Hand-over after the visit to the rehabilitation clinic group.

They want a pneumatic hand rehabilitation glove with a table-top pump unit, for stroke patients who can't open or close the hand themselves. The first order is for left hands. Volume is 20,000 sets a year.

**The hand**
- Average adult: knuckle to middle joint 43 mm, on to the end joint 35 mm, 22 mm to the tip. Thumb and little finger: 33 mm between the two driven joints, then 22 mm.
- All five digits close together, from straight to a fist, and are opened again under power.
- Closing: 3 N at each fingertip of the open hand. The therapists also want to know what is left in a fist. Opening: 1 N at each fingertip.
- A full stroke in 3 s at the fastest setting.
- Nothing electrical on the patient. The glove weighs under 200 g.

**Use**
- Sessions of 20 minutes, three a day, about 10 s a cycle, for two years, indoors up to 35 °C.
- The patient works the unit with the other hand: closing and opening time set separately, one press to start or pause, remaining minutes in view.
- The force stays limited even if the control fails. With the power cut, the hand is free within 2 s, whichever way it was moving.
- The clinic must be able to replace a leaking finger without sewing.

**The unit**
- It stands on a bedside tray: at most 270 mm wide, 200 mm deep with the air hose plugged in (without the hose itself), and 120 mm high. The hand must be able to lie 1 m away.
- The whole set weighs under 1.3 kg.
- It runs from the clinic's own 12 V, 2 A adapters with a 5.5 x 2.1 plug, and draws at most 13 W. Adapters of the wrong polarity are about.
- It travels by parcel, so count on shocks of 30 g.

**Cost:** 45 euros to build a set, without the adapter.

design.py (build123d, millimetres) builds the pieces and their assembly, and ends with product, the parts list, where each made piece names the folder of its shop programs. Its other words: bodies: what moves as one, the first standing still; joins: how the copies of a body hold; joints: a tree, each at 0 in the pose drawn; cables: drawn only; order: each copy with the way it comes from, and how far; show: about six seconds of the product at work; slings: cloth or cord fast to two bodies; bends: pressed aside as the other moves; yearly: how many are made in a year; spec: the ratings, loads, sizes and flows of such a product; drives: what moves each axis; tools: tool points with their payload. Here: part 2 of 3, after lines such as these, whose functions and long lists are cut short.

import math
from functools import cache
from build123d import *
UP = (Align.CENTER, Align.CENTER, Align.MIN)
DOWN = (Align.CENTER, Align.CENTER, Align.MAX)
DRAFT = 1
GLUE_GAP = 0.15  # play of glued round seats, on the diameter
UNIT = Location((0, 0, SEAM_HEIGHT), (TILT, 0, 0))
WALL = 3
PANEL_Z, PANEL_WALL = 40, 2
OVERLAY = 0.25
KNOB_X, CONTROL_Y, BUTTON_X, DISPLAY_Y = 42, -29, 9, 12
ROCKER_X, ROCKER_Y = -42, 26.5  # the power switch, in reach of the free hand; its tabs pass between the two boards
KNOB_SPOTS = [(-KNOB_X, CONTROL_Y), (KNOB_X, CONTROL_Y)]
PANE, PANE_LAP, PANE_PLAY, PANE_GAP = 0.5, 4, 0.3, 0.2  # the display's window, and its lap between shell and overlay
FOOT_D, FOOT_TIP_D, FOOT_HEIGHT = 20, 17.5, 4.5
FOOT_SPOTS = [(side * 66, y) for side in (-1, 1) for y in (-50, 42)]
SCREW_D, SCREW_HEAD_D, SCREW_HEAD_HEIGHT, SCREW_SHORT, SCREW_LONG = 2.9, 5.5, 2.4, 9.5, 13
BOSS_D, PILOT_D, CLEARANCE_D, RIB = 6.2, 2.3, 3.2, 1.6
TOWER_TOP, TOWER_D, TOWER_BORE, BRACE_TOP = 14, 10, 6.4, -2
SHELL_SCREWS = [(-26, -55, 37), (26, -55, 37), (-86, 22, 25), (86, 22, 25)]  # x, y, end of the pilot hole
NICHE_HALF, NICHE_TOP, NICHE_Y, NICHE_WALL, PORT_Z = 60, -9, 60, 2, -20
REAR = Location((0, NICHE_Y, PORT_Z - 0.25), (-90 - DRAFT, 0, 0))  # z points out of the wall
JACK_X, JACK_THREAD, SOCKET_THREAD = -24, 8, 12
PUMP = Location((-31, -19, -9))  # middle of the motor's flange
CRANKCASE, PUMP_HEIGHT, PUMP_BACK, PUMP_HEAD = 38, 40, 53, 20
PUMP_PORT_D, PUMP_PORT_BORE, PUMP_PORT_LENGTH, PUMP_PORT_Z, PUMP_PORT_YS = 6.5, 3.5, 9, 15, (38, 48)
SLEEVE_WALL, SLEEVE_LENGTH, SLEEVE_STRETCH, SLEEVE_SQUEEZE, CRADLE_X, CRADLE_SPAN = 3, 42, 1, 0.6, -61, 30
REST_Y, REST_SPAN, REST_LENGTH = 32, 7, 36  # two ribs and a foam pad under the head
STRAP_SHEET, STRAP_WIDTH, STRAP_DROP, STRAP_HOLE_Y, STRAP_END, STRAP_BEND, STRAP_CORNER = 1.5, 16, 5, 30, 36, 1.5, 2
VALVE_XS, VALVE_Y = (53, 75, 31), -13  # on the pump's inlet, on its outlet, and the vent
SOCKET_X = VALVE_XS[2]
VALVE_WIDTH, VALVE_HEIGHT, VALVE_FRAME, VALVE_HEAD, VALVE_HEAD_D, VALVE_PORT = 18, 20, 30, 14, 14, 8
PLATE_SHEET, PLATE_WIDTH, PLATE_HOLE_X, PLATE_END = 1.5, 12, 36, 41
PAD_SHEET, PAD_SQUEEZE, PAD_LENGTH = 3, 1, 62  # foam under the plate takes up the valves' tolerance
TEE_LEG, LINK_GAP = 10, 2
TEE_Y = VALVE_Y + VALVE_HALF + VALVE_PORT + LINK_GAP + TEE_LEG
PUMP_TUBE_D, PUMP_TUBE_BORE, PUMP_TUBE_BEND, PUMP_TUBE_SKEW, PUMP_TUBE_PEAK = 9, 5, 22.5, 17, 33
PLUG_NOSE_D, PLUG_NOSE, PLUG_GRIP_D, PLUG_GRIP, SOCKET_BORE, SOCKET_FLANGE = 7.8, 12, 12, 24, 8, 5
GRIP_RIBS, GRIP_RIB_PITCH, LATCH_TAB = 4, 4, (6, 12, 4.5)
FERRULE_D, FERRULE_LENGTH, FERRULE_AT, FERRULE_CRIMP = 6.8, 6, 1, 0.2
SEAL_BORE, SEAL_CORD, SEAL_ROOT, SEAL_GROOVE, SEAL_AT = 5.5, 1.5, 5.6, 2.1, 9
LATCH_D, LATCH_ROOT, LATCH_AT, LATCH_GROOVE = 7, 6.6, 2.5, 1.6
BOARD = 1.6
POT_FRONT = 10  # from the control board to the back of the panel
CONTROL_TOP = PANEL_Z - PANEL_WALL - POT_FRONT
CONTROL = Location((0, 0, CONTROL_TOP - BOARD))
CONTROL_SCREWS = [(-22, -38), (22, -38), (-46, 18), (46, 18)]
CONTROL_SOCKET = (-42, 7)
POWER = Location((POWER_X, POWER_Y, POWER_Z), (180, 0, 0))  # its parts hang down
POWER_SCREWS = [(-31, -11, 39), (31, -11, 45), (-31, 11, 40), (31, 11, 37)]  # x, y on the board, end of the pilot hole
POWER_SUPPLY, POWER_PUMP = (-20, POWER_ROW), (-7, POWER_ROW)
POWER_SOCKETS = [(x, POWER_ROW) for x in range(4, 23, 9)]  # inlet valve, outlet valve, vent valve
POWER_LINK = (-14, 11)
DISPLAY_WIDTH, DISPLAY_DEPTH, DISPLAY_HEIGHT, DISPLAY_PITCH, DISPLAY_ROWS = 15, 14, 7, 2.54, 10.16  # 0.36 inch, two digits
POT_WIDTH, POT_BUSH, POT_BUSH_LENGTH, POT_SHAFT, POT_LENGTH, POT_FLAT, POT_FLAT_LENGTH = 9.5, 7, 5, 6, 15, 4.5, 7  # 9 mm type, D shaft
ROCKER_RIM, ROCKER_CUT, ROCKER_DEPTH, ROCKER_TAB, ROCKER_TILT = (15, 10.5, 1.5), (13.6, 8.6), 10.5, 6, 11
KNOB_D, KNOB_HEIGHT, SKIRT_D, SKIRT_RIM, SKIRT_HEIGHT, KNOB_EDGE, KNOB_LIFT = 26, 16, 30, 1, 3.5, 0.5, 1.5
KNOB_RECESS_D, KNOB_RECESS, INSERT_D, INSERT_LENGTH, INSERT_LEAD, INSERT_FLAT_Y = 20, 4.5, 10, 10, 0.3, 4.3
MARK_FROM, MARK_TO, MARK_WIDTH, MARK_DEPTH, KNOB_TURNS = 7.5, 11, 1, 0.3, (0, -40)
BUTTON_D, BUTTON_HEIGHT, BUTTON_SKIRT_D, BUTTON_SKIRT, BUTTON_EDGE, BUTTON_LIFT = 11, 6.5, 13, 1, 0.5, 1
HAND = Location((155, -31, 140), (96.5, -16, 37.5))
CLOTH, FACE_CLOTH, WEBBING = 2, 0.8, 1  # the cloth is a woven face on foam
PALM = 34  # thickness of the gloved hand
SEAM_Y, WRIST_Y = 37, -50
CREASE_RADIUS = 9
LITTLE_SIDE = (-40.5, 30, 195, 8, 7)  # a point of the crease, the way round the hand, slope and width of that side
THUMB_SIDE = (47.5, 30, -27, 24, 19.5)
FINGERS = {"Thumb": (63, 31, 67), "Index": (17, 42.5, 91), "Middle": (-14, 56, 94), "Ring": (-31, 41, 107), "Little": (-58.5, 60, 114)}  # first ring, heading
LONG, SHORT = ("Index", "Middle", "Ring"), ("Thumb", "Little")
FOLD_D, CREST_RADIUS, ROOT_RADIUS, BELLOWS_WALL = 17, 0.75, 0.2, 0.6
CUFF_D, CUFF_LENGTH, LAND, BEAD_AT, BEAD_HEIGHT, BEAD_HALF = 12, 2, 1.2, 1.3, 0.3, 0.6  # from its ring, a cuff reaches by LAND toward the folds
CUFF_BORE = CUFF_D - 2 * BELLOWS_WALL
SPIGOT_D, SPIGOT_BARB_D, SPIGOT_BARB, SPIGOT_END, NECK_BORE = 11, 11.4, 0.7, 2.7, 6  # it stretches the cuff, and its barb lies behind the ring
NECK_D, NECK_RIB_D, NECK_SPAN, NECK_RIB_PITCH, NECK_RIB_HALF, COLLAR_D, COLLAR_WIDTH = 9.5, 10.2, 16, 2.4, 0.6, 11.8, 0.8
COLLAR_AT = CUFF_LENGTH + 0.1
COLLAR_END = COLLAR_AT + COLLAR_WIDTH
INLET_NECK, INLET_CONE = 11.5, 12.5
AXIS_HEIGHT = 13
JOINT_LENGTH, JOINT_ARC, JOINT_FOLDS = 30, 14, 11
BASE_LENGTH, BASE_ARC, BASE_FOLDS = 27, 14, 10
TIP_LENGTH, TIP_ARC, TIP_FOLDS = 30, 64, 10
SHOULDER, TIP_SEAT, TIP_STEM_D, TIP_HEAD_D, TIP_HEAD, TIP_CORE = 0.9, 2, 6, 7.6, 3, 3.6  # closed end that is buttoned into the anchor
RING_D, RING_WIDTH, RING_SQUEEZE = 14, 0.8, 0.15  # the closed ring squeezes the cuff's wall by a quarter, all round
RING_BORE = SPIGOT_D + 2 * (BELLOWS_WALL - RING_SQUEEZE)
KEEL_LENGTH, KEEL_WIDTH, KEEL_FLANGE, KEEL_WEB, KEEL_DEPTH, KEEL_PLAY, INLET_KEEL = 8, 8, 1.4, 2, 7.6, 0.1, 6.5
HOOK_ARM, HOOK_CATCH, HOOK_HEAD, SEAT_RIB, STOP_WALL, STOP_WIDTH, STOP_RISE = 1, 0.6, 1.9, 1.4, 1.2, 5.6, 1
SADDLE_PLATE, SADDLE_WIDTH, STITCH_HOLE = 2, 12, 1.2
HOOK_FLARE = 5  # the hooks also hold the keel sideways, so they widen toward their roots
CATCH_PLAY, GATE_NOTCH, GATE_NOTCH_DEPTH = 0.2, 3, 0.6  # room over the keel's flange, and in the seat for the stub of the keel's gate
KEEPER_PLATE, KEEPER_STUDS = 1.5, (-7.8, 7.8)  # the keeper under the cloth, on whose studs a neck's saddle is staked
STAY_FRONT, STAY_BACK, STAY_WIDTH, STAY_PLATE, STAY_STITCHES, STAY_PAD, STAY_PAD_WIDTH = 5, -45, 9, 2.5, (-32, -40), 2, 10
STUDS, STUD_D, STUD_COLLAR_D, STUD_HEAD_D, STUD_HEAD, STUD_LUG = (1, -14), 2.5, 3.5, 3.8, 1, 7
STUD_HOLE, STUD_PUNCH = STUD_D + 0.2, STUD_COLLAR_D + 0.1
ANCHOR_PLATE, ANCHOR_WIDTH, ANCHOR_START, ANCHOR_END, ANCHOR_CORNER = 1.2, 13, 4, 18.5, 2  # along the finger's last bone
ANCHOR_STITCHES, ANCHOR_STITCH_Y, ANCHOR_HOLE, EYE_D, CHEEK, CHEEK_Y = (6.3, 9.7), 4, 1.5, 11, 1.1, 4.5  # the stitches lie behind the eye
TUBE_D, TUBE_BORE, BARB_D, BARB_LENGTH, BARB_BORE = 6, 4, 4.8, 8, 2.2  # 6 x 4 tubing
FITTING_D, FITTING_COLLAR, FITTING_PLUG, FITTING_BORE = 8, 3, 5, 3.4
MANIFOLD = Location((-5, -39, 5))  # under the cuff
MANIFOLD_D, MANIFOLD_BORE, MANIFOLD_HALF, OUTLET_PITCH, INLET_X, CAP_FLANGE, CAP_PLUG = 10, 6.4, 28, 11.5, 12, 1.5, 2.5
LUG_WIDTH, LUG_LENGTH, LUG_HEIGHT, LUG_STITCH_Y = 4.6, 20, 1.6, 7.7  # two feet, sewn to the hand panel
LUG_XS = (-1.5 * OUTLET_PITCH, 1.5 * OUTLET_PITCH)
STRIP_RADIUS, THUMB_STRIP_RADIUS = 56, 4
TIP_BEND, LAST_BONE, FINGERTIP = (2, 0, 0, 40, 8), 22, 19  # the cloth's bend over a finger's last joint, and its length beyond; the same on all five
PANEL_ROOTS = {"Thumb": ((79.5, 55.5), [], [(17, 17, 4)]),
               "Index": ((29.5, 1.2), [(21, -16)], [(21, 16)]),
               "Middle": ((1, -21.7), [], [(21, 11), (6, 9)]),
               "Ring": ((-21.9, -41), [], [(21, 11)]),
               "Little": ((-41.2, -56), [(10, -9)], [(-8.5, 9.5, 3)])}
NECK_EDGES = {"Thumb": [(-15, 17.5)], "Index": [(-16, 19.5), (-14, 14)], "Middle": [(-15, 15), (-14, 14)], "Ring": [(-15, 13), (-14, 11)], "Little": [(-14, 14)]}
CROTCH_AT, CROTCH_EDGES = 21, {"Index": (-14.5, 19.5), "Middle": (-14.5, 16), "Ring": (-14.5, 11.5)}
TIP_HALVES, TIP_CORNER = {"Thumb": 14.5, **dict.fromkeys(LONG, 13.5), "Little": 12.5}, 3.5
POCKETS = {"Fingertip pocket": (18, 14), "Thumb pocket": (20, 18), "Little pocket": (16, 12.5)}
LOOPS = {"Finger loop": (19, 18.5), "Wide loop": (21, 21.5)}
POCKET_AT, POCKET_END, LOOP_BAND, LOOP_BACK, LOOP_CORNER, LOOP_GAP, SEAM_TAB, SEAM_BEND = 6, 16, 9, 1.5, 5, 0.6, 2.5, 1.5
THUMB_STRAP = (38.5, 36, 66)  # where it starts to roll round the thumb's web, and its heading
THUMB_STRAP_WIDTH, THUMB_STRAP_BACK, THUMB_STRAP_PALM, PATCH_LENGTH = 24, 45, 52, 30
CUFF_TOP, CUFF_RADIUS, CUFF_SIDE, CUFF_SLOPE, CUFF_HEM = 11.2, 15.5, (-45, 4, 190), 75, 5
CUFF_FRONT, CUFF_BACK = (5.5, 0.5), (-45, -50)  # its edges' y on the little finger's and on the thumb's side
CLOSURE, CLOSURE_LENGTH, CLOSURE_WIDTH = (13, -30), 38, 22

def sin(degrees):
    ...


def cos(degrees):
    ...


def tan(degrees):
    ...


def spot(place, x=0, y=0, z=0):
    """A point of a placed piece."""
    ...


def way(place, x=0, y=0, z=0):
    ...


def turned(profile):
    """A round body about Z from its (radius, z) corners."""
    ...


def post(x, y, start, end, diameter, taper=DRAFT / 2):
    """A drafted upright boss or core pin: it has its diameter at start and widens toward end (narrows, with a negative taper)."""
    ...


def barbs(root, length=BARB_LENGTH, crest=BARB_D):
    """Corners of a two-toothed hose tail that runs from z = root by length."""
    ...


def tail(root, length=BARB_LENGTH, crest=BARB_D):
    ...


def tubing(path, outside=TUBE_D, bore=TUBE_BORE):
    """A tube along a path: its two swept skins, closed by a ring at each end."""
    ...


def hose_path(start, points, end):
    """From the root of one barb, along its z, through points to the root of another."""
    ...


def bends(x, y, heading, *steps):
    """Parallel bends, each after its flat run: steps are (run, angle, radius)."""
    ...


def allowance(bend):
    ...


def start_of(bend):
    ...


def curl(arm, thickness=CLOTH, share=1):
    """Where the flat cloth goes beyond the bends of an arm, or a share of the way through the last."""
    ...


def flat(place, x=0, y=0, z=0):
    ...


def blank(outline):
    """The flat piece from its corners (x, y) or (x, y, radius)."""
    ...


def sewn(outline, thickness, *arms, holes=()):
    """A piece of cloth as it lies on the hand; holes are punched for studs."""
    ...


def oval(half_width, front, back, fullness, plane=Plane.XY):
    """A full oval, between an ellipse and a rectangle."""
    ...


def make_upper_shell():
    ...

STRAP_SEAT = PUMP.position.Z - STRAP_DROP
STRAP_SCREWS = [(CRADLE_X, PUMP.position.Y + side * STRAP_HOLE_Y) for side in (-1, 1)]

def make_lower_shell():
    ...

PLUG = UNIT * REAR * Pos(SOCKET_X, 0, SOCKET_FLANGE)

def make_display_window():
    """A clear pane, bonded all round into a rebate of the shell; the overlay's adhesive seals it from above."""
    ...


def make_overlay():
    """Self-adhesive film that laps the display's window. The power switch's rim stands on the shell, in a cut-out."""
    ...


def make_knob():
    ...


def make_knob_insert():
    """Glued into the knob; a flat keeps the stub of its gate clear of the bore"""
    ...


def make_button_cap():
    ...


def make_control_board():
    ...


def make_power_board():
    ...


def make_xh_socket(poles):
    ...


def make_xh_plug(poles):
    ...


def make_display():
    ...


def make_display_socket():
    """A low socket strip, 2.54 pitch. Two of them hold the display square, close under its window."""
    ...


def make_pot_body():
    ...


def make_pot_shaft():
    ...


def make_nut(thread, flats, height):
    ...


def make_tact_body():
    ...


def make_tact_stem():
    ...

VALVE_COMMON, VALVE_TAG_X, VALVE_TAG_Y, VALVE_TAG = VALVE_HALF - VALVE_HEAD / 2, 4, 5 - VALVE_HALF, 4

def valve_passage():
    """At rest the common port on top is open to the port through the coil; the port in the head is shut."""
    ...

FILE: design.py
def make_valve_head():
    with BuildPart() as head:
        with Locations(Location((0, VALVE_COMMON, 0), (-90, 0, 0))):
            Cylinder(VALVE_HEAD_D / 2, VALVE_HEAD)
            add(tail(VALVE_HEAD / 2))
        with Locations((0, VALVE_COMMON)):
            add(tail(VALVE_HEAD_D / 2, VALVE_PORT, PUMP_PORT_D))
        add(valve_passage(), mode=Mode.SUBTRACT)
    return head.part


PLATE_OUTLINE = [(sx * PLATE_END, sy * PLATE_WIDTH / 2, 2) for sx, sy in ((-1, -1), (1, -1), (1, 1), (-1, 1))]


def make_valve_plate():
    face = blank(PLATE_OUTLINE)
    with BuildPart() as plate:
        with BuildSketch():
            add(face)
            with GridLocations(2 * PLATE_HOLE_X, 0, 2, 1):
                Circle(CLEARANCE_D / 2, mode=Mode.SUBTRACT)
        extrude(amount=PLATE_SHEET)
    return plate.part


def pad_outline(length):
    return [(sx * length / 2, sy * PLATE_WIDTH / 2, 1) for sx, sy in ((-1, -1), (1, -1), (1, 1), (-1, 1))]


def foam_pad(length):
    face = blank(pad_outline(length))
    with BuildPart() as pad:
        with BuildSketch():
            add(face)
        extrude(amount=PAD_SHEET)
    return pad.part


def make_valve_pad():
    return foam_pad(PAD_LENGTH)


def make_pump_pad():
    return foam_pad(REST_LENGTH)


TEE_ROOT = 3.5


def branch(*sides):
    """A barbed fitting: a run along y, and a leg toward each of these sides."""
    run, legs = [Rot(90, 0, 0), Rot(-90, 0, 0)], [Rot(0, side * 90, 0) for side in sides]
    with BuildPart() as fitting:
        Box(5.6, 5.6, 5.6)
        add([leg * tail(TEE_ROOT, TEE_LEG - TEE_ROOT) for leg in run + legs])
        add(run[0] * post(0, 0, -TEE_LEG, TEE_LEG, BARB_BORE, 0), mode=Mode.SUBTRACT)
        add([leg * post(0, 0, -1.3, TEE_LEG, BARB_BORE + 0.1, 0) for leg in legs], mode=Mode.SUBTRACT)
    return fitting.part


def make_tee():
    return branch(1)


def make_cross():
    return branch(-1, 1)


def make_link_tube():
    half = TEE_LEG - TEE_ROOT + LINK_GAP / 2 - 0.2
    return tubing(Edge.make_line((0, -half, 0), (0, half, 0)))


def make_pump_tube(port_y, common):
    start = spot(PUMP, CRANKCASE + 0.5, port_y, PUMP_PORT_Z)
    with BuildLine() as path:
        FilletPolyline(start, (common.X - PUMP_TUBE_SKEW, start.Y, start.Z), (common.X, common.Y, PUMP_TUBE_PEAK), common + Vector(0, 0, VALVE_HEAD_D / 2 + 0.5), radius=PUMP_TUBE_BEND)
    return tubing(path.wire(), PUMP_TUBE_D, PUMP_TUBE_BORE)


def make_port_cap(diameter, length, vent):
    """Filter, silencer, relief valve or vacuum breaker: a cartridge whose rubber socket pushes onto a barb. The socket is drawn as stretched"""
    with BuildPart() as cartridge:
        add(turned([(0, 0), (3.5, 0), (3.5, 4), (diameter / 2, 6), (diameter / 2, length - 1), (diameter / 2 - 1, length), (0, length)]))
        Cylinder(BARB_D / 2 - 0.025, BARB_LENGTH, align=UP, mode=Mode.SUBTRACT)
        with Locations((0, 0, length)):
            Cylinder(vent / 2, 1.5, align=DOWN, mode=Mode.SUBTRACT)
    return cartridge.part


SOCKET_NECK = 10


def make_air_socket():
    bore, lip, floor = SOCKET_BORE / 2, SOCKET_FLANGE - LATCH_AT, SOCKET_FLANGE - PLUG_NOSE - 0.5
    with BuildPart() as socket:
        add(turned([(BARB_BORE / 2, -SOCKET_NECK - BARB_LENGTH), *barbs(-SOCKET_NECK, -BARB_LENGTH)[::-1], (SOCKET_THREAD / 2, -SOCKET_NECK), (SOCKET_THREAD / 2, 0),
                    (7.5, 0), (7.5, SOCKET_FLANGE - 1), (6.5, SOCKET_FLANGE), (bore + 0.5, SOCKET_FLANGE), (bore, SOCKET_FLANGE - 0.5), (bore, lip + 0.7),
                    (LATCH_D / 2, lip), (LATCH_D / 2, lip - 0.7), (bore, lip - 0.7), (bore, floor), (BARB_BORE / 2, floor)]))
        with Locations((-6.5, 0, SOCKET_FLANGE)):
            Box(*LATCH_TAB, align=(Align.MAX, Align.CENTER, Align.MAX))  # thumb tab of the latch
    return socket.part


def plug_bore():
    return turned([(0, -PLUG_NOSE), (2, -PLUG_NOSE), (1.7, PLUG_GRIP - 3), (BARB_BORE / 2 + 0.05, PLUG_GRIP - 2), (BARB_BORE / 2 - 0.05, PLUG_GRIP + BARB_LENGTH), (0, PLUG_GRIP + BARB_LENGTH)])


def make_hose_plug():
    def groove(middle, width, root):
        return [(nose, -middle - width / 2), (root / 2, -middle - width / 2), (root / 2, -middle + width / 2), (nose, -middle + width / 2)]

    nose, grip = PLUG_NOSE_D / 2, PLUG_GRIP_D / 2
    ribs = [(r, PLUG_GRIP - k * GRIP_RIB_PITCH + z) for k in reversed(range(GRIP_RIBS)) for r, z in ((nose, -2), (grip - 1, -1.5), (grip - 1, 0), (nose, 0))]
    with BuildPart() as plug:
        add(turned([(0, -PLUG_NOSE), (nose - 0.7, -PLUG_NOSE), (nose, 1 - PLUG_NOSE), *groove(SEAL_AT, SEAL_GROOVE, SEAL_ROOT), *groove(LATCH_AT, LATCH_GROOVE, LATCH_ROOT),
                    (nose, 0), (grip, 0), (grip, 1.5), (nose, 2), *ribs[:-1], *barbs(PLUG_GRIP), (0, PLUG_GRIP + BARB_LENGTH)]))
        add(plug_bore(), mode=Mode.SUBTRACT)
    return plug.part


def make_plug_seal():
    with BuildPart() as seal:
        Torus((SEAL_BORE + SEAL_CORD) / 2, SEAL_CORD / 2)
    return seal.part


def make_hose_ferrule():
    """Crimped on the hose, over a barb."""
    with BuildPart() as ferrule:
        with BuildSketch():
            Circle(FERRULE_D / 2)
            Circle((TUBE_D - FERRULE_CRIMP) / 2, mode=Mode.SUBTRACT)
        extrude(amount=FERRULE_LENGTH)
    return ferrule.part


JACK_DEPTH = 13


def make_dc_jack():
    """For a 5.5 x 2.1 plug."""
    return turned([(0, -JACK_DEPTH), (3.25, -JACK_DEPTH), (3.25, -8), (JACK_THREAD / 2, -8), (JACK_THREAD / 2, 0), (5, 0), (5, 2), (2.9, 2), (2.9, -8), (1, -8), (1, 0), (0, 0)])


ROCKER_TABS = (0, 5)


def make_rocker_housing():
    length, width = ROCKER_CUT[0] - 0.3, ROCKER_CUT[1] - 0.3
    with BuildPart() as housing:
        Box(*ROCKER_RIM, align=UP)
        fillet(housing.edges().filter_by(Axis.Z), 1)
        Box(length, width, ROCKER_DEPTH, align=DOWN)
        with BuildSketch(Plane.XZ):  # snap wedges
            Polygon((length / 2, -PANEL_WALL), (length / 2, -ROCKER_DEPTH * 0.65), (length / 2 + 0.65, -PANEL_WALL - 0.2), align=None)
            mirror(about=Plane.YZ)
        extrude(amount=width / 4, both=True)
        with Locations((0, 0, -5)):
            Box(length - 2, width - 1.4, 10, align=UP, mode=Mode.SUBTRACT)
        with Locations(Location((0, 0, ROCKER_RIM[2] / 2), (90, 0, 0))):
            Cylinder(0.65, width - 0.5, mode=Mode.SUBTRACT)
        with Locations(*[(x, 0, -ROCKER_DEPTH) for x in ROCKER_TABS]):
            Box(0.8, 2.8, ROCKER_TAB, align=DOWN)
    return housing.part


def make_rocker():
    radius = ROCKER_CUT[0] / 2 - 1.4
    with BuildPart() as rocker:
        with BuildSketch(Plane.XZ):
            Circle(radius)
            Polygon((0, 1), (-radius, 1 + radius * tan(ROCKER_TILT)), (-radius, -2), (radius, -2), (radius, 1 + radius * tan(ROCKER_TILT)), align=None, mode=Mode.INTERSECT)
        extrude(amount=ROCKER_CUT[1] / 2 - 1, both=True)
        Cylinder(0.6, ROCKER_CUT[1] - 0.9, rotation=(90, 0, 0))
    return rocker.part


def make_screw(length):
    """Pan-head tapping screw with a cross recess."""
    shank, head = SCREW_D / 2, SCREW_HEAD_D / 2
    with BuildPart() as screw:
        add(turned([(0, -length), (0.3, -length), (shank, 2.3 - length), (shank, 0), (head, 0), (head, 1.4), (1.8, SCREW_HEAD_HEIGHT), (0, SCREW_HEAD_HEIGHT)]))
        with Locations(*[Location((0, 0, SCREW_HEAD_HEIGHT), (0, 0, turn)) for turn in (0, 90)]):
            Box(3, 0.7, 1.3, align=DOWN, mode=Mode.SUBTRACT)
    return screw.part


def make_foot():
    with BuildPart() as foot:
        Cone(FOOT_TIP_D / 2, FOOT_D / 2, FOOT_HEIGHT, align=DOWN)
        fillet(foot.edges().sort_by(Axis.Z)[0], 1.5)
    return foot.part


# ======================================================================================================================
# Glove: where things lie
# ======================================================================================================================
def round_the_hand(x, y, heading, slope, width):
    """A crease, a sloping side and a roll that ends flat on the palm."""
    drop = (CREASE_RADIUS + CLOTH / 2) * (1 - cos(slope)) + width * sin(slope)
    return bends(x, y, heading, (0, slope, CREASE_RADIUS), (width, 180 - slope, (PALM - drop) / (1 + cos(slope)) - CLOTH / 2))


LITTLE_ARM, THUMB_ARM = round_the_hand(*LITTLE_SIDE), round_the_hand(*THUMB_SIDE)
FACETS = {"Thumb": curl(THUMB_ARM[:1]), "Little": curl(LITTLE_ARM[:1])}


def arch(length, angle):
    """From one end of a bellows' curved middle line to the other."""
    radius = length / math.radians(angle)
    return Pos(0, 0, -radius) * Rot(0, angle, 0) * Pos(0, 0, radius)


def in_the_flat(finger):
    x, y, heading = FINGERS[finger]
    return Location((x, y, 0), (0, 0, heading))


@cache
def rings(finger):
    """The middle of each retaining ring, x along the finger and z up from the cloth."""
    places = [FACETS.get(finger, Location()) * in_the_flat(finger) * Pos(0, 0, AXIS_HEIGHT)]
    for step in [arch(JOINT_LENGTH, JOINT_ARC)] * 2 if finger in LONG else [arch(BASE_LENGTH, BASE_ARC)]:
        places += [places[-1] * step, places[-1] * step * Pos(NECK_SPAN, 0)]
    return places


def necks(finger):
    return [ring * Pos(NECK_SPAN / 2, 0) for ring in rings(finger)[1::2]]


def inlet(finger):
    """The first ring, z toward the wrist."""
    return rings(finger)[0] * Rot(0, -90, 0)


ON_CLOTH, IN_CLOTH = Pos(0, 0, -AXIS_HEIGHT), Pos(0, 0, -FACE_CLOTH / 2)
# From a finger's last ring: the cloth over its last joint, x along the last bone, and the anchor's eye
LAST_JOINT = ON_CLOTH * Pos(TIP_BEND[0] + (TIP_BEND[4] + CLOTH / 2) * tan(TIP_BEND[3] / 2), 0) * Rot(0, TIP_BEND[3], 0)
EYE = arch(TIP_LENGTH, TIP_ARC) * Pos(SHOULDER, 0)
OUTLETS = {finger: Pos((2 - k) * OUTLET_PITCH, MANIFOLD_D / 2) * Rot(-90, 0, 0) for k, finger in enumerate(FINGERS)}
HOSE_BARB = Pos(INLET_X, -MANIFOLD_D / 2) * Rot(90, 0, 0)


# ======================================================================================================================
# Glove: bellows and their fittings
# ======================================================================================================================
BELLOWS = {"joint": (JOINT_LENGTH, JOINT_ARC, JOINT_FOLDS), "base": (BASE_LENGTH, BASE_ARC, BASE_FOLDS), "tip": (TIP_LENGTH, TIP_ARC, TIP_FOLDS)}


def along_bellows(kind, distance):
    """The middle line, from the first ring: one arc between two straight ends."""
    length, angle, _ = BELLOWS[kind]
    bent = min(max(distance, 0), length)
    return (arch(bent, angle * bent / length) if bent else Location()) * Pos(distance - bent, 0)


def bellows_origin(kind):
    return along_bellows(kind, BELLOWS[kind][0] / 2)


# A bellows' profile is a row of corners and rounds, with straights between them. Each is its place on the middle line, and its points (ahead, radius) from there
def cuff_profile(ring, side, wall, reach):
    """From a ring outward: on the outside a bead, and the end."""
    radius = CUFF_D / 2 - wall
    bead = [] if wall else [(ring + side * BEAD_AT, [(-BEAD_HALF, radius), (0, radius + BEAD_HEIGHT), (BEAD_HALF, radius)])]
    return bead + [(ring + side * reach, [(0, radius)])]


def button_profile(end, wall):
    """The tip bellows' closed end: a shoulder, and a cored stem with a head."""
    head, (cuff, stem, crown, core) = SHOULDER + TIP_SEAT + 0.1, (d / 2 for d in (CUFF_D, TIP_STEM_D, TIP_HEAD_D, TIP_CORE))
    outside = (SHOULDER - 0.5, cuff), (SHOULDER - 0.05, cuff - 0.5), (SHOULDER, stem), (head, stem), (head + 0.1, crown), (head + TIP_HEAD / 3, crown), (head + TIP_HEAD, stem - 0.6)
    inside = (SHOULDER - 1.3, cuff - wall), (SHOULDER - 1, core), (head + TIP_HEAD - 1.2, core - 0.3)
    return [(end, [corner]) for corner in (inside if wall else outside)]


def fold_profile(length, folds, wall):
    """Round crests and roots."""
    pitch = (length - 2 * LAND) / folds
    high, low = FOLD_D / 2 - CREST_RADIUS, CUFF_D / 2 + ROOT_RADIUS
    crest, root = CREST_RADIUS - wall, ROOT_RADIUS + wall
    flank = math.degrees(math.atan2(high - low, pitch / 2) + math.asin((crest + root) / math.hypot(high - low, pitch / 2)))
    turns = [share * flank for share in (-1, -0.5, 0, 0.5, 1)]
    peak, valley = [(crest * sin(turn), high + crest * cos(turn)) for turn in turns], [(root * sin(turn), low - root * cos(turn)) for turn in turns]
    return [(LAND + k * pitch / 2, points) for k, points in enumerate([valley[2:], *[peak, valley] * (folds - 1), peak, valley[:3]])]


def bellows_skin(kind, reach, wall=0):
    """Its outside, with cuffs that run on to reach; with a wall, its core."""
    length, _, folds = BELLOWS[kind]
    far_end = button_profile(length, wall) if kind == "tip" else cuff_profile(length, 1, wall, reach)
    origin = bellows_origin(kind).inverse()
    hoops = [[Wire.make_circle(radius, Plane(origin * along_bellows(kind, place) * Pos(ahead, 0) * Rot(0, 90, 0))) for ahead, radius in points]
             for place, points in cuff_profile(0, -1, wall, reach)[::-1] + fold_profile(length, folds, wall) + far_end]
    zones = [rounded for rounded in hoops if len(rounded) > 1] + [[before[-1], after[0]] for before, after in zip(hoops, hoops[1:])]
    return Solid(Shell([Face(hoops[0][0]), *[Shell.make_loft(zone, ruled=len(zone) == 2).face() for zone in zones], Face(hoops[-1][-1])]))


def bellows(kind):
    outside, hollow = bellows_skin(kind, CUFF_LENGTH), bellows_skin(kind, CUFF_LENGTH + 1, BELLOWS_WALL)
    with BuildPart() as part:
        add(outside)
        add(hollow, mode=Mode.SUBTRACT)
    return part.part

def make_joint_bellows():
    return bellows("joint")


def make_base_bellows():
    return bellows("base")


def make_tip_bellows():
    return bellows("tip")


def neck_ribs(first, count):
    return [(d / 2, first + k * NECK_RIB_PITCH + side * NECK_RIB_HALF) for k in range(count) for side, d in ((-1, NECK_D), (0, NECK_RIB_D), (1, NECK_D))]


# Corners of the end that goes into a cuff, from its tip back over its collar; the ring lies at z = 0. The barb is moulded in a sleeve, without a parting line
SPIGOT = [(0, -SPIGOT_END), (CUFF_BORE / 2 - 0.3, -SPIGOT_END), (SPIGOT_BARB_D / 2 - 0.01, -LAND), (SPIGOT_BARB_D / 2, -SPIGOT_BARB), (SPIGOT_D / 2, 0.1 - SPIGOT_BARB),
          (SPIGOT_D / 2, COLLAR_AT), (COLLAR_D / 2, COLLAR_AT), (COLLAR_D / 2, COLLAR_END - 0.3), (NECK_D / 2, COLLAR_END + 0.2)]


def keel(middle):
    """A web and a flange on the -x side of a fitting, about z = middle."""
    half, web, ledge, root = KEEL_WIDTH / 2, KEEL_WEB / 2, KEEL_FLANGE - KEEL_DEPTH, -NECK_BORE / 2 - 0.3
    side = [(-KEEL_DEPTH, half - 0.5), (0.5 - KEEL_DEPTH, half), (ledge, half), (ledge, web + 0.3), (ledge + 0.3, web), (root, web)]
    with BuildPart() as foot:
        with BuildSketch(Plane.XY.offset(middle)):
            Polygon(*side, *[(x, -y) for x, y in side[::-1]], align=None)
        extrude(amount=KEEL_LENGTH / 2, both=True)
    return foot.part


def neck_bore():
    half = NECK_SPAN / 2 + SPIGOT_END
    return post(0, 0, -half, half, NECK_BORE - 0.2)


def make_neck():
    """Joins two bellows over a finger's bone."""
    end = [(r, z - NECK_SPAN / 2) for r, z in SPIGOT]
    with BuildPart() as neck:
        add(turned([*end, *neck_ribs(-1.5 * NECK_RIB_PITCH, 4), *[(r, -z) for r, z in end[::-1]]]))
        add(keel(0))
        add(neck_bore(), mode=Mode.SUBTRACT)
    return neck.part


def inlet_neck_bore():
    return post(0, 0, INLET_NECK, -SPIGOT_END, NECK_BORE, -DRAFT / 2)


def make_inlet_neck():
    """Feeds the thumb or the little finger; the white fitting is cemented into it."""
    with BuildPart() as neck:
        add(turned([*SPIGOT, *neck_ribs(INLET_NECK - 1 - 2 * NECK_RIB_PITCH, 3), (NECK_D / 2, INLET_NECK), (0, INLET_NECK)]))
        add(keel(INLET_KEEL))
        add(inlet_neck_bore(), mode=Mode.SUBTRACT)
    return neck.part


def stepped_bore(start, wide, step, end):
    """Wide from start to step, then narrow through a hose tail to its end."""
    return turned([(0, start), (wide / 2, start), (wide / 2 - 0.1, step), (BARB_BORE / 2 + 0.05, step + wide - BARB_BORE), (BARB_BORE / 2 - 0.05, end), (0, end)])


def fitting_bore():
    return stepped_bore(-FITTING_PLUG, FITTING_BORE, 0.5, FITTING_COLLAR + BARB_LENGTH)


def make_inlet_fitting():
    plug = (NECK_BORE - GLUE_GAP) / 2
    with BuildPart() as fitting:
        add(turned([(0, -FITTING_PLUG), (plug - 0.3, -FITTING_PLUG), (plug - 0.04, 0.5 - FITTING_PLUG), (plug, 0), (FITTING_D / 2, 0), (FITTING_D / 2, FITTING_COLLAR - 0.5),
                    (FITTING_D / 2 - 0.5, FITTING_COLLAR), *barbs(FITTING_COLLAR), (0, FITTING_COLLAR + BARB_LENGTH)]))
        add(fitting_bore(), mode=Mode.SUBTRACT)
    return fitting.part


def cone_bore():
    return stepped_bore(-SPIGOT_END, NECK_BORE, COLLAR_END, INLET_CONE + BARB_LENGTH)


def make_inlet_cone():
    """Feeds a long finger straight from its tube."""
    with BuildPart() as cone:
        add(turned([*SPIGOT, (TUBE_D / 2 + 0.3, INLET_CONE), *barbs(INLET_CONE), (0, INLET_CONE + BARB_LENGTH)]))
        add(keel(INLET_KEEL))
        add(cone_bore(), mode=Mode.SUBTRACT)
    return cone.part


SEAT_HEIGHT = AXIS_HEIGHT - KEEL_DEPTH
CATCH_HEIGHT = SEAT_HEIGHT + KEEL_FLANGE + CATCH_PLAY
HOOK_Y, HOOK_TIP_Y = KEEL_WIDTH / 2 + KEEL_PLAY, KEEL_WIDTH / 2 - HOOK_CATCH


def hook_windows():
    """Two slots through the plate, up to the hooks' catches."""
    with BuildPart() as slots:
        with BuildSketch(Plane.XY.offset(CATCH_HEIGHT)):
            with GridLocations(0, 2 * HOOK_Y - HOOK_ARM, 1, 2):
                Rectangle(KEEL_LENGTH + 0.4, HOOK_ARM)
        extrude(amount=-CATCH_HEIGHT, taper=-DRAFT / 2)
    return slots.part


def saddle(studs):
    """A plate with a seat for a keel, a stop at each end of it, and two hooks. A thumb presses the keel in."""
    top, windows = CATCH_HEIGHT + HOOK_HEAD, hook_windows()
    side = [(HOOK_Y, 0), (HOOK_Y, CATCH_HEIGHT), (HOOK_TIP_Y, CATCH_HEIGHT), (HOOK_TIP_Y, CATCH_HEIGHT + 0.4), (HOOK_Y + 0.15, top)]
    with BuildPart() as part:
        with BuildSketch(Plane.XY.offset(top)):
            Rectangle(KEEL_LENGTH, 2 * (HOOK_Y + HOOK_ARM))
        extrude(amount=-top, taper=-HOOK_FLARE)
        with BuildSketch(Plane.YZ):
            Polygon(*side, *[(-y, z) for y, z in side[::-1]], align=None)
        extrude(amount=KEEL_LENGTH, both=True, mode=Mode.SUBTRACT)
        with BuildSketch(Plane.XY.offset(SEAT_HEIGHT)):
            Rectangle(KEEL_LENGTH + STOP_WALL, SEAT_RIB)
        extrude(amount=-SEAT_HEIGHT, taper=-DRAFT / 2)
        with BuildSketch(Plane.XY.offset(SEAT_HEIGHT)):
            Rectangle(GATE_NOTCH, GATE_NOTCH)
        extrude(amount=-GATE_NOTCH_DEPTH, taper=DRAFT, mode=Mode.SUBTRACT)
        with BuildSketch(Plane.XY.offset(SEAT_HEIGHT + STOP_RISE)):
            with GridLocations(KEEL_LENGTH + 2 * KEEL_PLAY + STOP_WALL, 0, 2, 1):
                Rectangle(STOP_WALL, STOP_WIDTH)
        extrude(amount=-SEAT_HEIGHT - STOP_RISE, taper=-DRAFT / 2)
        chamfer(part.faces().filter_by(Axis.Z).filter_by(lambda face: abs(face.center().Z - SEAT_HEIGHT - STOP_RISE) < 0.01).edges().filter_by(Axis.Y), 0.3)
        with BuildSketch():
            RectangleRounded(KEEL_LENGTH + 5, SADDLE_WIDTH, 2)
            RectangleRounded(max(studs) - min(studs) + STUD_LUG, STUD_LUG, STUD_LUG / 2 - 0.5)
            with Locations(*[(x, 0) for x in studs]):
                Circle(STUD_HOLE / 2, mode=Mode.SUBTRACT)
        extrude(amount=SADDLE_PLATE)
        add(windows, mode=Mode.SUBTRACT)
    return part.part


def make_saddle():
    """Staked on the two studs of its keeper, before the chain is snapped in."""
    return saddle(KEEPER_STUDS)


def make_inlet_saddle():
    """Staked on the two studs of its stay."""
    return saddle([x + INLET_KEEL for x in STUDS])


def stud(seat, staked):
    """Its collar passes the cloth, so that the saddle stands on the collar, at seat, and not on foam."""
    pin, collar, head = STUD_D / 2, STUD_COLLAR_D / 2, STUD_HEAD_D / 2
    neck, crown = seat + SADDLE_PLATE, head - STUD_HEAD / 2
    upset = STUD_HEAD * (head ** 2 + head * crown + crown ** 2) / 3 / pin ** 2
    end = [(head, neck), (crown, neck + STUD_HEAD), (0, neck + STUD_HEAD)] if staked else [(pin, neck + upset - 0.2), (pin - 0.3, neck + upset + 0.1), (0, neck + upset + 0.1)]
    return turned([(0, 0), (collar, 0), (collar - 0.03, seat), (pin + 0.03, seat), (pin, neck), *end])


def make_keeper(staked=True):
    """Lies inside a finger's loop, smooth toward the skin. The loop runs between its studs, which pass through the cloth and the saddle."""
    pin = stud(WEBBING + CLOTH, staked)
    with BuildPart() as keeper:
        with BuildSketch():
            RectangleRounded(max(KEEPER_STUDS) - min(KEEPER_STUDS) + STUD_COLLAR_D + 2, STUD_LUG, STUD_COLLAR_D / 2 + 1)
        extrude(amount=-KEEPER_PLATE)
        fillet(keeper.faces().sort_by(Axis.Z)[0].edges(), 1)
        add([Pos(x, 0) * pin for x in KEEPER_STUDS])
    return keeper.part


def stay_outline(width):
    front, back = STAY_FRONT + (width - STAY_WIDTH) / 2, STAY_BACK - (width - STAY_WIDTH) / 2
    return [(x, side * width / 2, width / 2 - 0.5) for x, side in ((back, -1), (front, -1), (front, 1), (back, 1))]


def make_stay(staked=True):
    """Lies under the cloth, and is sewn to the hand panel. It leads the knuckle's moment, 0.29 N m, into the back of the hand with 7 N at its tail."""
    face, pin = blank(stay_outline(STAY_WIDTH)), stud(CLOTH, staked)
    with BuildPart() as stay:
        with BuildSketch():
            add(face)
            with Locations(*[(x, 0) for x in STAY_STITCHES]):
                Circle(STITCH_HOLE / 2, mode=Mode.SUBTRACT)
        extrude(amount=-STAY_PLATE)
        fillet(stay.faces().sort_by(Axis.Z)[0].outer_wire().edges(), 1)
        add([Pos(x, 0) * pin for x in STUDS])
    return stay.part


def make_stay_pad():
    """Self-adhesive foam between a stay and the skin"""
    face = blank(stay_outline(STAY_PAD_WIDTH))
    with BuildPart() as pad:
        with BuildSketch():
            add(face)
        extrude(amount=STAY_PAD)
    return pad.part


def make_retaining_ring(outside=RING_D, bore=RING_BORE):
    """A closed ring of soft stainless steel. It slips over the cuff, and a segmented die swages it down behind the spigot's barb."""
    with BuildPart() as ring:
        with BuildSketch():
            Circle(outside / 2)
            Circle(bore / 2, mode=Mode.SUBTRACT)
        extrude(amount=RING_WIDTH / 2, both=True)
    return ring.part


ANCHOR_SOLE = EYE.inverse() * LAST_JOINT


def make_tip_anchor():
    """A plate, sewn on the flat cloth over the finger's last bone, with an eye for the bellows' closed end; two cheeks brace the eye. Its origin lies in the eye."""
    sole = Plane(ANCHOR_SOLE)
    toe, rise = spot(ANCHOR_SOLE, ANCHOR_END - 0.5, 0, ANCHOR_PLATE), ANCHOR_PLATE / sole.z_dir.Z
    with BuildPart() as anchor:
        with BuildSketch(Plane.YZ):
            Circle(EYE_D / 2)
            Polygon((EYE_D / 2, 0), (-EYE_D / 2, 0), (-EYE_D / 2 - 0.5, -AXIS_HEIGHT), (EYE_D / 2 + 0.5, -AXIS_HEIGHT), align=None)
        extrude(amount=TIP_SEAT)
        with BuildSketch(Plane.XY.offset(-AXIS_HEIGHT)):
            Rectangle(TIP_SEAT, ANCHOR_WIDTH, align=(Align.MIN, Align.CENTER))
        extrude(amount=AXIS_HEIGHT + EYE_D, taper=DRAFT / 2, mode=Mode.INTERSECT)
        with BuildSketch(*[Plane.XZ.offset(side * CHEEK_Y) for side in (-1, 1)]):
            Polygon((TIP_SEAT / 2, 0), (TIP_SEAT / 2, -AXIS_HEIGHT), (toe.X, -AXIS_HEIGHT), (toe.X, toe.Z - 0.1), align=None)
        extrude(amount=CHEEK / 2, both=True)
        split(bisect_by=sole)
        with BuildSketch(sole):
            with Locations(((ANCHOR_START + ANCHOR_END) / 2, 0)):
                RectangleRounded(ANCHOR_END - ANCHOR_START, ANCHOR_WIDTH, ANCHOR_CORNER)
            with Locations(*[(x, side * ANCHOR_STITCH_Y) for x in ANCHOR_STITCHES for side in (-1, 1)]):
                Circle(ANCHOR_HOLE / 2, mode=Mode.SUBTRACT)
        extrude(amount=rise, dir=(0, 0, 1))
        Cylinder(TIP_STEM_D / 2 + 0.05, 3 * TIP_SEAT, rotation=(0, 90, 0), mode=Mode.SUBTRACT)
    return anchor.part


def manifold_cores():
    """The long bore, the five outlets' bores and the inlet's."""
    reach = MANIFOLD_D / 2 + BARB_LENGTH
    pin = Pos(0, 0, -MANIFOLD_D / 2) * post(0, 0, reach, 0, BARB_BORE - 0.1, -DRAFT / 2)
    return (Rot(0, 90, 0) * post(0, 0, MANIFOLD_HALF, 1.8 - MANIFOLD_HALF, MANIFOLD_BORE, -DRAFT / 2),
            [outlet * pin for outlet in OUTLETS.values()], HOSE_BARB * pin)


def make_manifold():
    """One hose in, five tubes out. Its sewn feet take the hose's pull"""
    bore, outlets, feed = manifold_cores()
    with BuildPart() as manifold:
        Cylinder(MANIFOLD_D / 2, 2 * MANIFOLD_HALF, rotation=(0, 90, 0))
        for port in (*OUTLETS.values(), HOSE_BARB):
            add(port * Pos(0, 0, -MANIFOLD_D / 2) * tail(MANIFOLD_D / 2))
        for x in LUG_XS:
            with BuildSketch(Plane((x, 0, -MANIFOLD_D / 2))):
                Rectangle(LUG_WIDTH, MANIFOLD_D + 0.6)
            with BuildSketch(Plane((x, 0, 0))):
                Rectangle(LUG_WIDTH + 0.2, MANIFOLD_D + 0.2)
            loft()
        with BuildSketch(Plane.XY.offset(-MANIFOLD_D / 2)):
            with Locations(*[(x, 0) for x in LUG_XS]):
                SlotOverall(LUG_LENGTH, LUG_WIDTH, rotation=90)
                with GridLocations(0, 2 * LUG_STITCH_Y, 1, 2):
                    Circle(STITCH_HOLE / 2, mode=Mode.SUBTRACT)
        extrude(amount=LUG_HEIGHT)
        add([bore, *outlets, feed], mode=Mode.SUBTRACT)
    return manifold.part


def make_manifold_cap():
    """Cemented into the manifold's open end"""
    with BuildPart() as cap:
        Cylinder(MANIFOLD_D / 2, CAP_FLANGE, align=UP)
        Cylinder((MANIFOLD_BORE - GLUE_GAP) / 2, CAP_PLUG, align=DOWN)
        chamfer(cap.edges().sort_by(Axis.Z)[0], 0.3)
        add(post(0, 0, 0, -CAP_PLUG, MANIFOLD_BORE - 2.8, 2), mode=Mode.SUBTRACT)
    return cap.part


# The finger tubes pass under the cuff in bends of three diameters' radius or more
TUBE_RUNS = {"Thumb": [(49, -1.5, 5.5), (29.5, -7.5, 6.5)], "Index": [(17, 2.5, 7), (14, -6.5, 6)], "Middle": [(-11, 16, 8), (-6, 0, 5.8)],
             "Ring": [(-23, 10.5, 10), (-23, 2, 5.5), (-21.5, -6.5, 3.5)], "Little": [(-50.5, 14.5, 8.5), (-46.5, 1, 5.5), (-38, -7.5, 4.5)]}


def make_finger_tube(finger):
    return tubing(hose_path(inlet(finger) * Pos(0, 0, INLET_CONE if finger in LONG else INLET_NECK + FITTING_COLLAR), TUBE_RUNS[finger], MANIFOLD * OUTLETS[finger]))


HOSE_FALL = [(219, -44, 76), (272, -39, 30)]
HOSE_ON_TABLE = [(306, 15), (300, 90), (255, 165), (170, 203), (100, 208), (60, 240), (10, 272), (-45, 256), (-72, 210), (-94, 150),
                 (-76, 103), (-38, 106), (-34, 160), (-31, 210), (0, 230), (29, 203)]
HOSE_ENDS = HAND * MANIFOLD * HOSE_BARB, PLUG * Pos(0, 0, PLUG_GRIP)


def make_hose():
    start, end = HOSE_ENDS
    first, last = spot(start, z=BARB_LENGTH), spot(end, z=BARB_LENGTH)
    with BuildLine() as path:
        Line(spot(start, z=0.2), first)
        lying = Spline(*[(x, y, TUBE_D / 2) for x, y in HOSE_ON_TABLE], tangents=((0.1, 1, 0), (0.1, -1, 0)), tangent_scalars=(1, 1))
        Spline(first, *HOSE_FALL, lying @ 0, tangents=(way(start, z=1), lying % 0), tangent_scalars=(1, 1))
        Spline(lying @ 1, last, tangents=(lying % 1, way(end, z=-1)), tangent_scalars=(1.3, 1.3))
        Line(last, spot(end, z=0.2))
    return tubing(path.wire())


# ======================================================================================================================
# Glove: cloth. Each pattern is (corners, thickness, arms of bends)
# ======================================================================================================================
def on_line(line, x, y):
    """The point at the hand's y on a line that runs x beyond the start of a bend."""
    return flat(start_of(line), x, (y - line[1] - x * sin(line[2])) / cos(line[2]))


def across(arm, point, thickness=CLOTH):
    """A corner at the start of the arm's last bend, and the one straight across that bend."""
    x, y = flat(start_of(arm[-1]).inverse(), *point)
    return [flat(start_of(arm[-1]), x, y), flat(start_of(arm[-1]), x + allowance(arm[-1]), y)]


def hand_panel_pattern():
    def on_palm(arm, x, y):
        return flat(curl(arm).inverse(), x, y, -PALM)

    thumb_front, little_front = on_line(THUMB_ARM[1], 0, SEAM_Y), on_line(LITTLE_ARM[1], 0, SEAM_Y)
    thumb_back, little_back = on_line(THUMB_ARM[1], 0, WRIST_Y), on_line(LITTLE_ARM[1], 0, WRIST_Y)
    corners = [*across(THUMB_ARM, thumb_back), on_palm(THUMB_ARM, 15, -47), on_palm(THUMB_ARM, 61, 43), *across(THUMB_ARM, thumb_front)[::-1],
               *across(LITTLE_ARM, little_front), (*on_palm(LITTLE_ARM, -20, 15), 20), (*on_palm(LITTLE_ARM, 42, 10), 5), on_palm(LITTLE_ARM, 12.5, -48),
               *across(LITTLE_ARM, little_back)[::-1]]
    return corners, CLOTH, LITTLE_ARM, THUMB_ARM


TIP_END = spot(curl([TIP_BEND]).inverse() * ON_CLOTH.inverse() * LAST_JOINT, LAST_BONE).X


def finger_bends(finger):
    """A bend of the cloth under each bellows, and the middle of each neck in the flat; x runs along the finger from the first ring."""
    length, angle, _ = BELLOWS["joint" if finger in LONG else "base"]
    radius, joints = THUMB_STRIP_RADIUS if finger == "Thumb" else STRIP_RADIUS, len(NECK_EDGES[finger])
    run = (length / math.radians(angle) - AXIS_HEIGHT - radius - CLOTH / 2) * tan(angle / 2)
    pitch = 2 * run + radius * math.radians(angle) + NECK_SPAN
    arm = bends(0, 0, 0, (run, angle, radius), *[(2 * run + NECK_SPAN, angle, radius)] * (joints - 1), (run + NECK_SPAN + TIP_BEND[0], *TIP_BEND[3:]))
    return arm, [k * pitch - NECK_SPAN / 2 for k in range(1, joints + 1)]


def finger_pattern(finger):
    arm, middles = finger_bends(finger)
    stations = [(x + side * NECK_SPAN / 2, *edges) for x, edges in zip(middles, NECK_EDGES[finger]) for side in (-1, 0)]
    stations = sorted(stations + ([(middles[0] + NECK_SPAN / 2 + CROTCH_AT, *CROTCH_EDGES[finger])] if finger in LONG else []))
    roots, right, left = PANEL_ROOTS[finger]
    first, last = (flat(in_the_flat(finger).inverse(), x, SEAM_Y) for x in roots)
    tip = [(middles[-1] + NECK_SPAN / 2 + TIP_END, side * TIP_HALVES[finger], TIP_CORNER) for side in (-1, 1)]
    return [first, *right, *[(x, y) for x, y, _ in stations], *tip, *[(x, y) for x, _, y in stations[::-1]], *left, last], CLOTH, arm


def band_arm(start, heading, depth, radius):
    """From the palm side up to the finger's cloth, where its end is turned out and sewn; and how far that reaches in the flat."""
    arm = bends(0, 0, heading, (start, 90, radius), (depth - radius - SEAM_BEND, -90, SEAM_BEND))
    return arm, math.hypot(*arm[1][:2]) + allowance(arm[1]) + SEAM_TAB


def loop_pattern(width, depth):
    """A ring round a finger's bone. It runs along x, its middle on the palm side; its ends are butted with a zigzag seam and bonded on the keeper, off the skin."""
    radius = (width + WEBBING) / 2 - 1
    right, left = (bends(0, 0, heading, (1, 90, radius), (depth - radius - LOOP_CORNER, 90, LOOP_CORNER)) for heading in (0, 180))
    reach = right[1][0] + allowance(right[1]) + (width + WEBBING - LOOP_GAP) / 2 - LOOP_CORNER
    return [(sx * reach, sy * LOOP_BAND / 2) for sx, sy in ((-1, -1), (1, -1), (1, 1), (-1, 1))], WEBBING, right, left


def pocket_pattern(width, depth):
    """A band round the last bone, with a tongue that closes it over the fingertip."""
    radius, half = depth / 3, (POCKET_END - POCKET_AT) / 2
    sole = (width + WEBBING) / 2 - radius
    (right, reach), (left, _) = (band_arm(sole, heading, depth, radius) for heading in (0, 180))
    front, end = band_arm(half + 0.5, 90, depth, SEAM_BEND)
    side = [(reach, -half), (reach, half), (sole - 1, half), (sole - 1, end)]
    return side + [(-x, y) for x, y in side[::-1]], WEBBING, right, left, front


def under(cloth, name):
    """Where a loop or a pocket hangs under this place of the cloth."""
    return HAND * cloth * Pos(0, 0, -CLOTH - {**LOOPS, **POCKETS}[name][1] - WEBBING) * Rot(0, 0, 90) * Rot(180, 0, 0)


# The loops under each finger's saddles, and its pocket
BANDS = {"Thumb": ("Wide loop", "Thumb pocket"), **{finger: ("Wide loop", "Finger loop", "Fingertip pocket") for finger in LONG}, "Little": ("Finger loop", "Little pocket")}


def band_places(name):
    return [under(cloth, name) for finger in FINGERS
            for band, cloth in zip(BANDS[finger], [*[neck * ON_CLOTH * Pos(-LOOP_BACK, 0) for neck in necks(finger)], rings(finger)[-1] * LAST_JOINT * Pos((POCKET_AT + POCKET_END) / 2, 0)]) if band == name]


def thumb_strap_pattern():
    radius, half = (PALM + WEBBING + CLOTH) / 2, THUMB_STRAP_WIDTH / 2
    end = math.pi * radius + THUMB_STRAP_PALM
    return [(-THUMB_STRAP_BACK, -half, 4), (end, -half), (end, half), (-THUMB_STRAP_BACK, half, 4)], CLOTH, bends(0, 0, 0, (0, 180, radius))


def rectangle_pattern(length, width):
    return [(sx * length / 2, sy * width / 2, 2) for sx, sy in ((-1, -1), (1, -1), (1, 1), (-1, 1))], WEBBING


def cuff_pattern():
    """Over the manifold; one end runs round to the palm, the other comes down on the roll at the thumb's side."""
    lower_radius = 11.5
    little = bends(*CUFF_SIDE, (0, 90, CUFF_RADIUS), (CUFF_TOP + PALM - CUFF_RADIUS - lower_radius, 90, lower_radius))
    roll = THUMB_ARM[1]
    roll_radius, crease = roll[4] + CLOTH / 2, start_of(THUMB_ARM[0])
    centre = spot(crease.inverse() * FACETS["Thumb"] * start_of(roll), z=-roll_radius)
    inner = lower_radius - WEBBING / 2
    rise = CUFF_TOP - WEBBING - inner - centre.Z
    start = centre.X + (roll_radius - inner - rise * cos(CUFF_SLOPE)) / sin(CUFF_SLOPE)
    run = (centre.X - start) * cos(CUFF_SLOPE) + rise * sin(CUFF_SLOPE)
    thumb = bends(*THUMB_SIDE[:3], (start, CUFF_SLOPE, lower_radius), (run, CUFF_HEM, roll_radius + WEBBING / 2))
    little_end, thumb_end = allowance(little[1]) + 20, allowance(thumb[1]) + 1

    def edge(arm, y, rise, end):
        first = on_line(arm[0], 0, y)
        along = flat(start_of(arm[0]).inverse(), *first)[1] + rise
        return [first, flat(start_of(arm[1]), 0, along), flat(start_of(arm[1]), end, along)]

    corners = [*edge(thumb, CUFF_BACK[1], 8, thumb_end), *edge(thumb, CUFF_FRONT[1], 8, thumb_end)[::-1],
               *edge(little, CUFF_FRONT[0], 0, little_end), *edge(little, CUFF_BACK[0], -3, little_end)[::-1]]
    return corners, WEBBING, little, thumb


PATTERNS = {"Hand panel": hand_panel_pattern(),
            **{f"{finger} panel": finger_pattern(finger) for finger in FINGERS},
            **{name: pocket_pattern(*size) for name, size in POCKETS.items()},
            **{name: loop_pattern(*size) for name, size in LOOPS.items()},
            "Thumb strap": thumb_strap_pattern(),
            "Hook patch": rectangle_pattern(PATCH_LENGTH, THUMB_STRAP_WIDTH - 4),
            "Wrist closure": rectangle_pattern(CLOSURE_LENGTH, CLOSURE_WIDTH),
            "Cuff band": cuff_pattern()}
# Holes for the studs of the stays, on either side of the seam, and of the keepers
PUNCHED = {"Hand panel": [hole for finger in FINGERS for x in STUDS if (hole := flat(in_the_flat(finger), x))[1] < SEAM_Y],
           **{f"{finger} panel": [(x, 0) for x in STUDS if flat(in_the_flat(finger), x)[1] > SEAM_Y] + [(middle + x, 0) for middle in finger_bends(finger)[1] for x in KEEPER_STUDS]
              for finger in FINGERS}}


@cache
def make_cloth(name):
    return sewn(*PATTERNS[name], holes=PUNCHED.get(name, ()))


# The forearm and foot of the display hand: middle, lean, half width, half depth
FOREARM = [((196, -18, 78), 30, 33, 18), ((210, -16, 50), 20, 30, 23), ((219, -15, 24), 8, 32, 28), ((221, -15, 9), 0, 46, 38), ((221, -15, 0), 0, 54, 43)]


def make_display_hand():
    """The foam form on which the glove is shown. It ends at the knuckles, so that the fingers are free to close"""
    def inside(arm):
        (crease, roll), origin = arm, start_of(arm[0]).inverse()
        points = [spot(origin * curl(arm[:k], CLOTH, share) * start_of(bend), allowance(bend) * share, 0, -CLOTH) for k, bend in enumerate(arm, 1) for share in (0, 0.5, 1)]
        with BuildPart() as side:
            with BuildSketch(Plane.XZ):
                with BuildLine():
                    corners = [(p.X, p.Z) for p in points]
                    ThreePointArc(*corners[:3])
                    Line(*corners[2:4])
                    ThreePointArc(*corners[3:])
                    Polyline(corners[5], (-200, CLOTH - PALM), (-200, -CLOTH), corners[0])
                make_face()
            extrude(amount=150, both=True)
        return start_of(crease) * side.part

    with BuildPart() as palm:
        with Locations((0, (SEAM_Y + WRIST_Y) / 2 + 3, 0)):
            Box(300, SEAM_Y - WRIST_Y, 100)
        for arm in (LITTLE_ARM, THUMB_ARM):
            add(inside(arm), mode=Mode.INTERSECT)
            add(curl(arm[:1]) * Pos(0, 0, -CLOTH - STAY_PLATE - STAY_PAD) * Solid.make_box(400, 400, 50, Plane((-200, -200, 0))), mode=Mode.SUBTRACT)
        with Locations((0, 0, -CLOTH - STAY_PLATE - STAY_PAD)):
            Box(400, 400, 50, align=UP, mode=Mode.SUBTRACT)
        fillet(palm.faces().sort_by(Axis.Y)[-1].edges(), 4)
    wrist = [oval(half, -depth, depth, 2.6, Plane(HAND * Pos(-6, y, -PALM / 2) * Rot(-90, 0, 0))) for y, half, depth in ((WRIST_Y + 12, 32, 12), (WRIST_Y - 2, 31, 13))]
    arm = [oval(half, -depth, depth, 2.2, Plane(Location(middle, (0, -lean, 0)))) for middle, lean, half, depth in FOREARM]
    with BuildPart() as form:
        add(HAND * palm.part)
        add(Solid.make_loft(wrist + arm))
    return form.part


# ======================================================================================================================
# Assembly
# ======================================================================================================================
OVER = Rot(180, 0, 0)
POTS = [UNIT * Pos(x, y, CONTROL_TOP) for x, y in KNOB_SPOTS]
KNOBS = [UNIT * Pos(x, y, PANEL_Z + KNOB_LIFT) * Rot(0, 0, turn) for (x, y), turn in zip(KNOB_SPOTS, KNOB_TURNS)]
BUTTON = UNIT * Pos(BUTTON_X, CONTROL_Y, CONTROL_TOP)
DISPLAY = UNIT * Pos(0, DISPLAY_Y, CONTROL_TOP)
SUPPLY_SOCKET, PUMP_SOCKET = (POWER * Pos(x, y, BOARD) for x, y in (POWER_SUPPLY, POWER_PUMP))
SMALL_SOCKETS = [POWER * Pos(x, y, BOARD) for x, y in POWER_SOCKETS]
LINK_SOCKETS = [POWER * Pos(*POWER_LINK, BOARD), CONTROL * Pos(*CONTROL_SOCKET, 0) * OVER]
VALVES = [Location((x, VALVE_Y, PORT_Z), (0, 0, 180)) for x in VALVE_XS]
CROSS, *TEES = [Location((x, TEE_Y, PORT_Z), (0, 0, turn)) for x, turn in zip(VALVE_XS, (0, 180, 0))]
LINK_REACH = TEE_LEG + LINK_GAP / 2
LINKS = [*[Pos(x, TEE_Y - LINK_REACH, PORT_Z) for x in VALVE_XS], TEES[1] * Pos(0, LINK_REACH), *[tee * Pos(LINK_REACH, 0) * Rot(0, 0, 90) for tee in TEES]]
ROCKER = Pos(ROCKER_X, ROCKER_Y, PANEL_Z)
JACK, SOCKET = (REAR * Pos(x, 0) for x in (JACK_X, SOCKET_X))
ON_MOTOR = UNIT * Pos(CRADLE_X, PUMP.position.Y, PUMP.position.Z)

STRAP = HAND * Location((*THUMB_STRAP[:2], WEBBING + CLOTH), (0, 0, THUMB_STRAP[2]))
ROOTS = {finger: HAND * rings(finger)[0] * ON_CLOTH for finger in FINGERS}
LAST_RINGS = {finger: HAND * rings(finger)[-1] for finger in FINGERS}
ALL_NECKS = [HAND * neck for finger in FINGERS for neck in necks(finger)]


def placed(piece, places):
    return [piece.moved(place) for place in places]


def bands(name):
    return placed(make_cloth(name), band_places(name))


if __name__ == "__main__":
    short_screw = make_screw(SCREW_SHORT)
    assembly = Compound(children=[
        UNIT * make_lower_shell(),  # Lower shell-1
        UNIT * make_upper_shell(),  # Upper shell-1
        UNIT * Pos(0, 0, PANEL_Z) * make_overlay(),  # Overlay-1
        UNIT * Pos(0, 0, PANEL_Z - PANE) * make_display_window(),  # Display window-1
        *placed(make_foot(), [Pos(x, y, FOOT_HEIGHT) for x, y in FOOT_SPOTS]),  # Foot
        *placed(make_screw(SCREW_LONG), [UNIT * Pos(x, y, TOWER_TOP - WALL) * OVER for x, y, _ in SHELL_SCREWS]),  # Shell screw
        *placed(make_knob(), KNOBS),  # Knob
        *placed(make_knob_insert(), [knob * Pos(0, 0, KNOB_RECESS) for knob in KNOBS]),  # Knob insert
        UNIT * Pos(BUTTON_X, CONTROL_Y, PANEL_Z + BUTTON_LIFT) * make_button_cap(),  # Button cap-1
        UNIT * CONTROL * make_control_board(),  # Control board-1
        *placed(make_pot_body(), POTS),  # Potentiometer
        *placed(make_pot_shaft(), [pot * Rot(0, 0, turn) for pot, turn in zip(POTS, KNOB_TURNS)]),  # Potentiometer shaft
        *placed(make_nut(POT_BUSH, 10, 2), [pot * Pos(0, 0, POT_FRONT + PANEL_WALL + OVERLAY) for pot in POTS]),  # Potentiometer nut
        BUTTON * make_tact_body(),  # Start switch-1
        BUTTON * make_tact_stem(),  # Start switch stem-1
        DISPLAY * make_display(),  # Display-1
        *placed(make_display_socket(), [DISPLAY * Pos(0, side * DISPLAY_ROWS / 2) for side in (-1, 1)]),  # Display socket
        UNIT * POWER * make_power_board(),  # Power board-1
        *placed(make_xh_socket(2), [UNIT * socket for socket in SMALL_SOCKETS]),  # Two-pole socket
        *placed(make_xh_plug(2), [UNIT * socket for socket in SMALL_SOCKETS]),  # Two-pole plug
        UNIT * PUMP_SOCKET * make_xh_socket(3),  # Three-pole socket-1
        UNIT * PUMP_SOCKET * make_xh_plug(3),  # Three-pole plug-1
        UNIT * SUPPLY_SOCKET * make_xh_socket(4),  # Four-pole socket-1
        UNIT * SUPPLY_SOCKET * make_xh_plug(4),  # Four-pole plug-1
        *placed(make_xh_socket(5), [UNIT * socket for socket in LINK_SOCKETS]),  # Five-pole socket
        *placed(make_xh_plug(5), [UNIT * socket for socket in LINK_SOCKETS]),  # Five-pole plug
        *placed(short_screw, [UNIT * CONTROL * Pos(x, y) * OVER for x, y in CONTROL_SCREWS]),  # Screw
        *placed(short_screw, [UNIT * POWER * Pos(x, y, BOARD) for x, y, _ in POWER_SCREWS]),  # Screw
        *placed(short_screw, [UNIT * Pos(x, y, STRAP_SEAT + STRAP_SHEET) for x, y in STRAP_SCREWS]),  # Screw
